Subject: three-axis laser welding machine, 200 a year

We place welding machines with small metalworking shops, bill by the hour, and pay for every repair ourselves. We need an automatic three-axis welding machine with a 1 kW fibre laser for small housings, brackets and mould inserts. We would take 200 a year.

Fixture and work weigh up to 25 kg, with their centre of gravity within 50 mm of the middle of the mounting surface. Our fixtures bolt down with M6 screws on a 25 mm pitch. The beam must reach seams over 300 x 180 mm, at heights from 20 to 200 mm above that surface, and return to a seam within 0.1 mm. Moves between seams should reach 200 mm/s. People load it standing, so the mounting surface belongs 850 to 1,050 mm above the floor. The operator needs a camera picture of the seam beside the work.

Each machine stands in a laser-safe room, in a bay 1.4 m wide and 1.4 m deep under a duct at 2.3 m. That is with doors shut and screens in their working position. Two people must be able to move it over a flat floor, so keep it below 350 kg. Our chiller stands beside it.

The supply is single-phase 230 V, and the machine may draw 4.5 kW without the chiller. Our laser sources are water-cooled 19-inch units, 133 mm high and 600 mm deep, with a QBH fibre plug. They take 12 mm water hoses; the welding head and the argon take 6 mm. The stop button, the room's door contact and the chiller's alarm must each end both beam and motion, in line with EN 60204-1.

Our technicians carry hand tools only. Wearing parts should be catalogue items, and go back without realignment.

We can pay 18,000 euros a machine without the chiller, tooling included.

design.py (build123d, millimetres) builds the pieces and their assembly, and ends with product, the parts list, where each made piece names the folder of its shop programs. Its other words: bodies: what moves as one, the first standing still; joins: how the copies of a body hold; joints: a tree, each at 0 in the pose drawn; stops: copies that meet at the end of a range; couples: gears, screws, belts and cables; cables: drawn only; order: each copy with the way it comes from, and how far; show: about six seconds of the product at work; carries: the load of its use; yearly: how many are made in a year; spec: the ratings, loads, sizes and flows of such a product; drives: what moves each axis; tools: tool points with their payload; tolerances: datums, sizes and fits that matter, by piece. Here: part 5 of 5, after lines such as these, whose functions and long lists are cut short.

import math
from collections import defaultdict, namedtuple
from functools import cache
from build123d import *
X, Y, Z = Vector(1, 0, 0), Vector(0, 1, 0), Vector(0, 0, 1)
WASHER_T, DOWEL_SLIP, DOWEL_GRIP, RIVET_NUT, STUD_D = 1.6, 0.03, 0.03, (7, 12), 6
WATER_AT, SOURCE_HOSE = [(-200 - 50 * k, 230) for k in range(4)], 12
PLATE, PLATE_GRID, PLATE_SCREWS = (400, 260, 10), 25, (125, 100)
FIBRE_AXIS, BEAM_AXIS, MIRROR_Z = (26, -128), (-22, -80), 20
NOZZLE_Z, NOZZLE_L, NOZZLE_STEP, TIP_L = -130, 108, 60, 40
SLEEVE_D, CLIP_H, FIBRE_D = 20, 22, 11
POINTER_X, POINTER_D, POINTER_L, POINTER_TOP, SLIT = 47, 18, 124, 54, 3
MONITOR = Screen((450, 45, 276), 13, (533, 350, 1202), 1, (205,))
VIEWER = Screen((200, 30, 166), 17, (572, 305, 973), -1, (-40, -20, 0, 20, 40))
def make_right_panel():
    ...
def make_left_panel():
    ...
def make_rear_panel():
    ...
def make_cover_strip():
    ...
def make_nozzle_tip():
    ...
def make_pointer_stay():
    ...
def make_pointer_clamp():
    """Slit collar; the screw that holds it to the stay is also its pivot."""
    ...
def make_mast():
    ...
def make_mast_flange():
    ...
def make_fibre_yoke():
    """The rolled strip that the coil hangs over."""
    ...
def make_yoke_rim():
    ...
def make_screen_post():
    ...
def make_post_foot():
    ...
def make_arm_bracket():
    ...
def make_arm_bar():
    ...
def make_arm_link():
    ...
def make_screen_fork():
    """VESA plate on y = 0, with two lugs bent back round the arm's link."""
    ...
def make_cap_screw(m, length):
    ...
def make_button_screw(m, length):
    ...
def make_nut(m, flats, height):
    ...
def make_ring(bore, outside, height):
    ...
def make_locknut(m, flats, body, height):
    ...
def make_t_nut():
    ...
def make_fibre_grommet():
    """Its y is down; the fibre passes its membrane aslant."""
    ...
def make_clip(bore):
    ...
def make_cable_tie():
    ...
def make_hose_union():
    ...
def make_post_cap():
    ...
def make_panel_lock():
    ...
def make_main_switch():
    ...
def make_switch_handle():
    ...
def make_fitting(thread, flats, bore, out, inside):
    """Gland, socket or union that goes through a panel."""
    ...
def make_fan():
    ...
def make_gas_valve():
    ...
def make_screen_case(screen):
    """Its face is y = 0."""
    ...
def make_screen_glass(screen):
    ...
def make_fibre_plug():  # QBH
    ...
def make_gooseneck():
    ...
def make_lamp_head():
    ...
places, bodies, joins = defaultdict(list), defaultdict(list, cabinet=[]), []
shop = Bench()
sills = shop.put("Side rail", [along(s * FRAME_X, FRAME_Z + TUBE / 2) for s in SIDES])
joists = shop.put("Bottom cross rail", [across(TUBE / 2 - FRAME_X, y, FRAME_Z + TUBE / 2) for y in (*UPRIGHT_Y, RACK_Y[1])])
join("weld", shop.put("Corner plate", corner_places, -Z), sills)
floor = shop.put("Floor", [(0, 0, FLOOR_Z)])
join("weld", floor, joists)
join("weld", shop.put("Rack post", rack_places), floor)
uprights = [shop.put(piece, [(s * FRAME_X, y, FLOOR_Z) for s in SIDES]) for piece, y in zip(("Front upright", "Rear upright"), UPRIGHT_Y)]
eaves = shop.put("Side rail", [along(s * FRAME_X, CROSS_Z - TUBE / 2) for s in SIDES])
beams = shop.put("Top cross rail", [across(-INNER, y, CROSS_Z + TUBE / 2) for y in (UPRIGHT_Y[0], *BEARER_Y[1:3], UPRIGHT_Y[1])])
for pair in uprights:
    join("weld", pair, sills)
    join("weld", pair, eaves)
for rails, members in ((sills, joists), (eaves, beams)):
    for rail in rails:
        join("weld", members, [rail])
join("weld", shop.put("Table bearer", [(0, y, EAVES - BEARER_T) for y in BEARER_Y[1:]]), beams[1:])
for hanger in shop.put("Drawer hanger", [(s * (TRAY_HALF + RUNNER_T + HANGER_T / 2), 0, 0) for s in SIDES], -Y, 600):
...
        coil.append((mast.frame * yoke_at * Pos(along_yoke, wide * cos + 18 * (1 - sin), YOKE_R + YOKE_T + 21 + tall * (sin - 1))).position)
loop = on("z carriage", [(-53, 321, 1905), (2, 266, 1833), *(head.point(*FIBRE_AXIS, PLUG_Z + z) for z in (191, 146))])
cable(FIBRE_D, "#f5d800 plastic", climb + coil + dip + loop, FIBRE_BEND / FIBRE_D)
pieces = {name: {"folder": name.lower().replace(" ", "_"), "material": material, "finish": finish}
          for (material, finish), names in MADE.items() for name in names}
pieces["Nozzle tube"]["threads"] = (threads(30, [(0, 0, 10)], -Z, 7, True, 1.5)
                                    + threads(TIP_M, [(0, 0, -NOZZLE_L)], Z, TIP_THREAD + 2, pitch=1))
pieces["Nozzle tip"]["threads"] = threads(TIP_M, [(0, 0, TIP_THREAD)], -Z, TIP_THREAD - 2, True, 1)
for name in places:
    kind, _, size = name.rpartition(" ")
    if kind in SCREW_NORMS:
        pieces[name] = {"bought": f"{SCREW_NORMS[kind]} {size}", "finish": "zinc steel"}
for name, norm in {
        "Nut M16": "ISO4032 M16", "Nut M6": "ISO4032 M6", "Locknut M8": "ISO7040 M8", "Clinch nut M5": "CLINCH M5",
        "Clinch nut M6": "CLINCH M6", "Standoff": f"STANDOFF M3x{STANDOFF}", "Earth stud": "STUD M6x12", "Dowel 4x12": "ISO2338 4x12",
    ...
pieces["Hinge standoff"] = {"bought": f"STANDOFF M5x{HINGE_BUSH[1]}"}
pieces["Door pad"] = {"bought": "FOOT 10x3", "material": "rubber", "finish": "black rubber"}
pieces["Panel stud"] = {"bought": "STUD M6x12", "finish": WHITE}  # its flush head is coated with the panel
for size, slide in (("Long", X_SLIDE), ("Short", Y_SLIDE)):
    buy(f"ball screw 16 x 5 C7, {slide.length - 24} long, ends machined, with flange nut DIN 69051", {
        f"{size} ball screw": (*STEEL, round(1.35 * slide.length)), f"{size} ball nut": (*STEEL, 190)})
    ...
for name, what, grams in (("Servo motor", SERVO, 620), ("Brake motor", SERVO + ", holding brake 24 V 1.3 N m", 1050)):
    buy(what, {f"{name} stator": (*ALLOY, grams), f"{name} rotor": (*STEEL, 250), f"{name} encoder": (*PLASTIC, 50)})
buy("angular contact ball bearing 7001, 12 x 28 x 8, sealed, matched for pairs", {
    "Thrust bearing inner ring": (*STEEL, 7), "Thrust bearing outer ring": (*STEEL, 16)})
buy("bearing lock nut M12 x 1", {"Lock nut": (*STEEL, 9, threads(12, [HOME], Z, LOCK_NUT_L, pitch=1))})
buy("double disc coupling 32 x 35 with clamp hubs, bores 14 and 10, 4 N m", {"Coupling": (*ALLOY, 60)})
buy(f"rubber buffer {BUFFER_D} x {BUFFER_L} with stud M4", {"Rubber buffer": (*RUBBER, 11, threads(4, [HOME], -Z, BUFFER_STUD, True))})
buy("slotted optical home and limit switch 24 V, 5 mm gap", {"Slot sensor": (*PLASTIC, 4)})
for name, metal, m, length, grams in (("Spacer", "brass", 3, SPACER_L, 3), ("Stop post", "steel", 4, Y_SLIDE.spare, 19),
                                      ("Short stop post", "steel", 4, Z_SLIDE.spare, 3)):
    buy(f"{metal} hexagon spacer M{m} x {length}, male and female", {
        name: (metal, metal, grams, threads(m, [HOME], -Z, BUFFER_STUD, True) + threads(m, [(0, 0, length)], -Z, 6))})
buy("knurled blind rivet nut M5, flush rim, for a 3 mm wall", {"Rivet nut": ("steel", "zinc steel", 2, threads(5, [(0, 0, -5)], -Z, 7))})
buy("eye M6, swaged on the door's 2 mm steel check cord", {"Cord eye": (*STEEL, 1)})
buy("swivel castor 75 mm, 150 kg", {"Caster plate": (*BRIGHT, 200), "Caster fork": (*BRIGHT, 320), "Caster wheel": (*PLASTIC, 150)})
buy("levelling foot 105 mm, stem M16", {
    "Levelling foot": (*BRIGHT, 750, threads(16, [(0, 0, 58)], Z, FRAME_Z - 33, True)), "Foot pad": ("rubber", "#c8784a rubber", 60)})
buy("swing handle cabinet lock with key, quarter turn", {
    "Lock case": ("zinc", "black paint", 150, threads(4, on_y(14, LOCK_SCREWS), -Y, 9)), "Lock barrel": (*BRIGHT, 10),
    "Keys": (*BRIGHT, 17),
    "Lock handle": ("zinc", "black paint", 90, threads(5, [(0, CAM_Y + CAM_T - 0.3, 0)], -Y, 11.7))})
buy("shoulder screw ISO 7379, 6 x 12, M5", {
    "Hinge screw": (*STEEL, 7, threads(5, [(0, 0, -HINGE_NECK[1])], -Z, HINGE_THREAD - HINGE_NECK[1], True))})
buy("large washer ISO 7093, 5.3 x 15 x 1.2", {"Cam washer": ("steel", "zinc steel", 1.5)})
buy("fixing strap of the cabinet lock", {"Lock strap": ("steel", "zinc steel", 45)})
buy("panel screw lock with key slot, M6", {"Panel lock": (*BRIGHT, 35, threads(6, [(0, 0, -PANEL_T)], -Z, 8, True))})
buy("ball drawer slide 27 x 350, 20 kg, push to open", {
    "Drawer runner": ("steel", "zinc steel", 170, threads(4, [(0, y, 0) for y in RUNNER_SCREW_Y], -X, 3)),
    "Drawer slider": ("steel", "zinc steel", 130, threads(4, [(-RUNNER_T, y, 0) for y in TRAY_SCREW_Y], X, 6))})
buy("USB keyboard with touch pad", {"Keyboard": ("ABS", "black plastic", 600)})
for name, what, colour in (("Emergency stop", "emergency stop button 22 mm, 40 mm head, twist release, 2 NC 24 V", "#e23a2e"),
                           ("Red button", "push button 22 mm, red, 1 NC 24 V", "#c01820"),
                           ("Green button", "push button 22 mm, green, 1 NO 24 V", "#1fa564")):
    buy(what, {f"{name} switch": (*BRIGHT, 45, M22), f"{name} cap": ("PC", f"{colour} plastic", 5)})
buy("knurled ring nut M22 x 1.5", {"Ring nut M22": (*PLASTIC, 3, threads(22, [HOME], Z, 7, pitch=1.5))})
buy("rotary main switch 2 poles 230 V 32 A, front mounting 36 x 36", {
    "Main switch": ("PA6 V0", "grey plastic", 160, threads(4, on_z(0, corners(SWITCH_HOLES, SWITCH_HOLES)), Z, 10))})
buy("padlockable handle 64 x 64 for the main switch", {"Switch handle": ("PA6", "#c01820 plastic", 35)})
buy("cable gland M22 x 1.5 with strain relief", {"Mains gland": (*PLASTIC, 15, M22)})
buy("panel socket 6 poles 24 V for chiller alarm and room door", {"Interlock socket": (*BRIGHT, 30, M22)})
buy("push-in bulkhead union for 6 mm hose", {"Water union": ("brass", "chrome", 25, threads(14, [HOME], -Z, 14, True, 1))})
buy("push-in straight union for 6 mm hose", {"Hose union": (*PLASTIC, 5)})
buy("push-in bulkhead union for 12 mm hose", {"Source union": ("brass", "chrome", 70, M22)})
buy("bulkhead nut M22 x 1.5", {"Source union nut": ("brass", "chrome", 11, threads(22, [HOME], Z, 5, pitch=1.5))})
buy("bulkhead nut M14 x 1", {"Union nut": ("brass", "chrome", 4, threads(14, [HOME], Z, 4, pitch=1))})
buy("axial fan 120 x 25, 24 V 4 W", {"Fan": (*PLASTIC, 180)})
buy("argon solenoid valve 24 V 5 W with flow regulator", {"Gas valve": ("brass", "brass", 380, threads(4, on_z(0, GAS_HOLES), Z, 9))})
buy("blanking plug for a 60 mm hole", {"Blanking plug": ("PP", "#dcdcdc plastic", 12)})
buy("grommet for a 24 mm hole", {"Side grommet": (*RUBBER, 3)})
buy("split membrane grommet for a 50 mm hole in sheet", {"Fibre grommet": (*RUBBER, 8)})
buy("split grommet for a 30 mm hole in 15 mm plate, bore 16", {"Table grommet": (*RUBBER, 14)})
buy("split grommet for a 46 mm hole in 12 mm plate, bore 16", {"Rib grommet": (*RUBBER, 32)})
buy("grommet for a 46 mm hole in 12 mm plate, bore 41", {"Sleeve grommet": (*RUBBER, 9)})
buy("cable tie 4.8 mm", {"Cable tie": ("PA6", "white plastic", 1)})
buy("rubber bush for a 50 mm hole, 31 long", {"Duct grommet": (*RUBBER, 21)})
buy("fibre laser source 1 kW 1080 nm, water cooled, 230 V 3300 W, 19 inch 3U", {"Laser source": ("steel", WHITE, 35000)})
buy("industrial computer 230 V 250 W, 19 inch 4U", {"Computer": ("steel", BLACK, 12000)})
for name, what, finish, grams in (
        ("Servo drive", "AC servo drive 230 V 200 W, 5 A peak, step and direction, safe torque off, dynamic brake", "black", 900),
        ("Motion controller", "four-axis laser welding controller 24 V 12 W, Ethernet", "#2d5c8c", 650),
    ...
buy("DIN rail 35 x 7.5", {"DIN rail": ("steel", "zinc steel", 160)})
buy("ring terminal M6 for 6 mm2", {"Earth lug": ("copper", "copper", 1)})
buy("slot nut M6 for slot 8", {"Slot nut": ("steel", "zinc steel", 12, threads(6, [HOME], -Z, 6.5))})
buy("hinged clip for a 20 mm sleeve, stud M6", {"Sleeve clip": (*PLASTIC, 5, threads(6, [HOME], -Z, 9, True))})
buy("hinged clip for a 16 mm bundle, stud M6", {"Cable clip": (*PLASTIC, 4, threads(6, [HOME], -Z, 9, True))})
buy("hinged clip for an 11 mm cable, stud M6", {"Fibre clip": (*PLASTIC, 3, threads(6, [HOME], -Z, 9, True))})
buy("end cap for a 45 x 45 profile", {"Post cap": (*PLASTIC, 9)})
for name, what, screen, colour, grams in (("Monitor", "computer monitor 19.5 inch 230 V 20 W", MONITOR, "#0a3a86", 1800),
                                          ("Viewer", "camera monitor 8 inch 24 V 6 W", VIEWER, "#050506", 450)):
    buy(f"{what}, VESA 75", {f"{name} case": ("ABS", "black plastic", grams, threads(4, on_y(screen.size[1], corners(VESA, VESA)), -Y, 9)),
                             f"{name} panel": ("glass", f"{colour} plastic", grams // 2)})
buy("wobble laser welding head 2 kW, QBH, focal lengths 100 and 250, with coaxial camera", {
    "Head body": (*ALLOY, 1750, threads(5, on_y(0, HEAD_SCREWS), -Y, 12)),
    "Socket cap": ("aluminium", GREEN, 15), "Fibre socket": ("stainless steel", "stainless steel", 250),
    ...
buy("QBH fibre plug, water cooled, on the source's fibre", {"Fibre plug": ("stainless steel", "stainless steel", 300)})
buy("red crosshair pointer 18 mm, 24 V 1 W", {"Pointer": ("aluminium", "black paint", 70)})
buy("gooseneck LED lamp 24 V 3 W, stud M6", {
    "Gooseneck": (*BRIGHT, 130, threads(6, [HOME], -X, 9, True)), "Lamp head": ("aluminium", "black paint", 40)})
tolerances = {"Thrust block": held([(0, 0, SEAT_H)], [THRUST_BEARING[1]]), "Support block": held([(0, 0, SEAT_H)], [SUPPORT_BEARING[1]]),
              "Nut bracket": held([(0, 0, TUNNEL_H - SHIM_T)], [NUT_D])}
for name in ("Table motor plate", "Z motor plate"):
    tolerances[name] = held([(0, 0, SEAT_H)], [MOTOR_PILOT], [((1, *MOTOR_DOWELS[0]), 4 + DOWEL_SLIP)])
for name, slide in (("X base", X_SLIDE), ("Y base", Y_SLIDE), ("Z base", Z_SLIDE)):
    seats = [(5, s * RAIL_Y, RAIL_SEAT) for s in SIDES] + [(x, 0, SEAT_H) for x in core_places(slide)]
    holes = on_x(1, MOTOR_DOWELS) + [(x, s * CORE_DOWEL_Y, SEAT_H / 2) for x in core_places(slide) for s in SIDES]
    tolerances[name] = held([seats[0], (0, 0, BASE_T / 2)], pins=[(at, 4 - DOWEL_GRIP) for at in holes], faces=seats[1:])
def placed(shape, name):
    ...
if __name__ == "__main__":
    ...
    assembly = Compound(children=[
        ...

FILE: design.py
        *placed(make_nozzle_tip(), "Nozzle tip"),  # Nozzle tip
        *placed(make_fibre_plug(), "Fibre plug"),  # Fibre plug
        *placed(make_pointer_stay(), "Pointer stay"),  # Pointer stay
        *placed(make_button_screw(4, 12), "Button screw M4x12"),  # Button screw M4x12
        *placed(make_pointer_clamp(), "Pointer clamp"),  # Pointer clamp
        *placed(make_ring(0, POINTER_D, POINTER_L), "Pointer"),  # Pointer
        *placed(make_gooseneck(), "Gooseneck"),  # Gooseneck
        *placed(make_lamp_head(), "Lamp head"),  # Lamp head
        *placed(make_mast(), "Mast"),  # Mast
        *placed(make_mast_flange(), "Mast flange"),  # Mast flange
        *placed(make_fibre_yoke(), "Fibre yoke"),  # Fibre yoke
        *placed(make_yoke_rim(), "Yoke rim"),  # Yoke rim
        *placed(make_screen_post(), "Screen post"),  # Screen post
        *placed(make_post_foot(), "Post foot"),  # Post foot
        *placed(make_cap_screw(5, 16), "Cap screw M5x16"),  # Cap screw M5x16
        *placed(make_t_nut(), "Slot nut"),  # Slot nut
        *placed(make_arm_bracket(), "Arm bracket"),  # Arm bracket
        *placed(make_ring(8.4, 16, WASHER_T), "Friction washer"),  # Friction washer
        *placed(make_arm_bar(), "Arm bar"),  # Arm bar
        *placed(make_ring(8.4, 16, WASHER_T), "Washer M8"),  # Washer M8
        *placed(make_cap_screw(8, 100), "Cap screw M8x100"),  # Cap screw M8x100
        *placed(make_locknut(8, 13, 6.8, 9.2), "Locknut M8"),  # Locknut M8
        *placed(make_arm_link(), "Arm link"),  # Arm link
        *placed(make_screen_case(VIEWER), "Viewer case"),  # Viewer case
        *placed(make_screen_glass(VIEWER), "Viewer panel"),  # Viewer panel
        *placed(make_screen_fork(), "Screen fork"),  # Screen fork
        *placed(make_button_screw(4, 10), "Button screw M4x10"),  # Button screw M4x10
        *placed(make_cap_screw(8, 60), "Cap screw M8x60"),  # Cap screw M8x60
        *placed(make_screen_case(MONITOR), "Monitor case"),  # Monitor case
        *placed(make_screen_glass(MONITOR), "Monitor panel"),  # Monitor panel
        *placed(make_post_cap(), "Post cap"),  # Post cap
        *placed(make_rear_panel(), "Rear panel"),  # Rear panel
        *placed(make_fan(), "Fan"),  # Fan
        *placed(make_gas_valve(), "Gas valve"),  # Gas valve
        *placed(make_button_screw(4, 35), "Button screw M4x35"),  # Button screw M4x35
        *placed(make_locknut(4, 7, 3.2, 5), "Locknut M4"),  # Locknut M4
        *placed(make_main_switch(), "Main switch"),  # Main switch
        *placed(make_switch_handle(), "Switch handle"),  # Switch handle
        *placed(make_fitting(22, 27, 13.5, 26, 14), "Mains gland"),  # Mains gland
        *placed(make_fitting(22, 27, 0, 14, 14), "Interlock socket"),  # Interlock socket
        *placed(make_fitting(22, 27, SOURCE_HOSE, 20, 14), "Source union"),  # Source union
        *placed(make_nut(22, 27, 5), "Source union nut"),  # Source union nut
        *placed(make_fitting(14, 17, 6, 14, 14), "Water union"),  # Water union
        *placed(make_nut(14, 17, 4), "Union nut"),  # Union nut
        *placed(make_fibre_grommet(), "Fibre grommet"),  # Fibre grommet
        *placed(make_clip(FIBRE_D), "Fibre clip"),  # Fibre clip
        *placed(make_cover_strip(), "Cover strip"),  # Cover strip
        *placed(make_button_screw(5, 16), "Button screw M5x16"),  # Button screw M5x16
        *placed(make_left_panel(), "Left panel"),  # Left panel
        *placed(make_panel_lock(), "Panel lock"),  # Panel lock
        *placed(make_right_panel(), "Right panel"),  # Right panel
        *placed(make_cable_tie(), "Cable tie"),  # Cable tie
        *placed(make_hose_union(), "Hose union"),  # Hose union
    ])

NOZZLE_AT = head.point(*BEAM_AXIS, NOZZLE_Z - NOZZLE_L - TIP_L)
product = {
    "name": "Three-axis automatic fibre laser welding machine, 1 kW",
    "yearly": 200,
    "pieces": pieces,
    "bodies": bodies,
    "joins": joins,
    "joints": joints,
    "stops": stops,
    "couples": couples,
    "drives": drives,
    # The head carries nothing but itself.
    "tools": [{"on": "Work plate-1", "at": PLATE_AT + Z * PLATE[2], "payload_kg": 25},
              {"on": "Nozzle tip-1", "at": NOZZLE_AT, "payload_kg": 0}],
    "cables": cables,
    "order": shop.steps,
    "carries": [{"on": ["Work plate-1"], "newtons": 250}],
    "show": [{"move": {"x": -120, "y": 20}, "seconds": 0.8},
             {"move": {"z": -115}, "seconds": 0.8},
             {"move": {"x": 120}, "seconds": 1.3, "steady": True},
             {"move": {"y": 170}, "seconds": 0.8, "steady": True},
             {"move": {"x": -120}, "seconds": 1.3, "steady": True},
             {"move": {"y": 20}, "seconds": 0.8, "steady": True},
             {"move": {"z": 60}, "seconds": 1},
             {"move": {"x": 0, "y": 0, "z": 0}, "seconds": 0.8}],
    "spec": {"grams": 300000, "volts": 230, "watts": 4500,
             "flows": [{"of": "argon", "bar": 2, "in": head.point(*(gas + X * 2)), "out": NOZZLE_AT + Z * 2}]},
    "tolerances": tolerances,
}
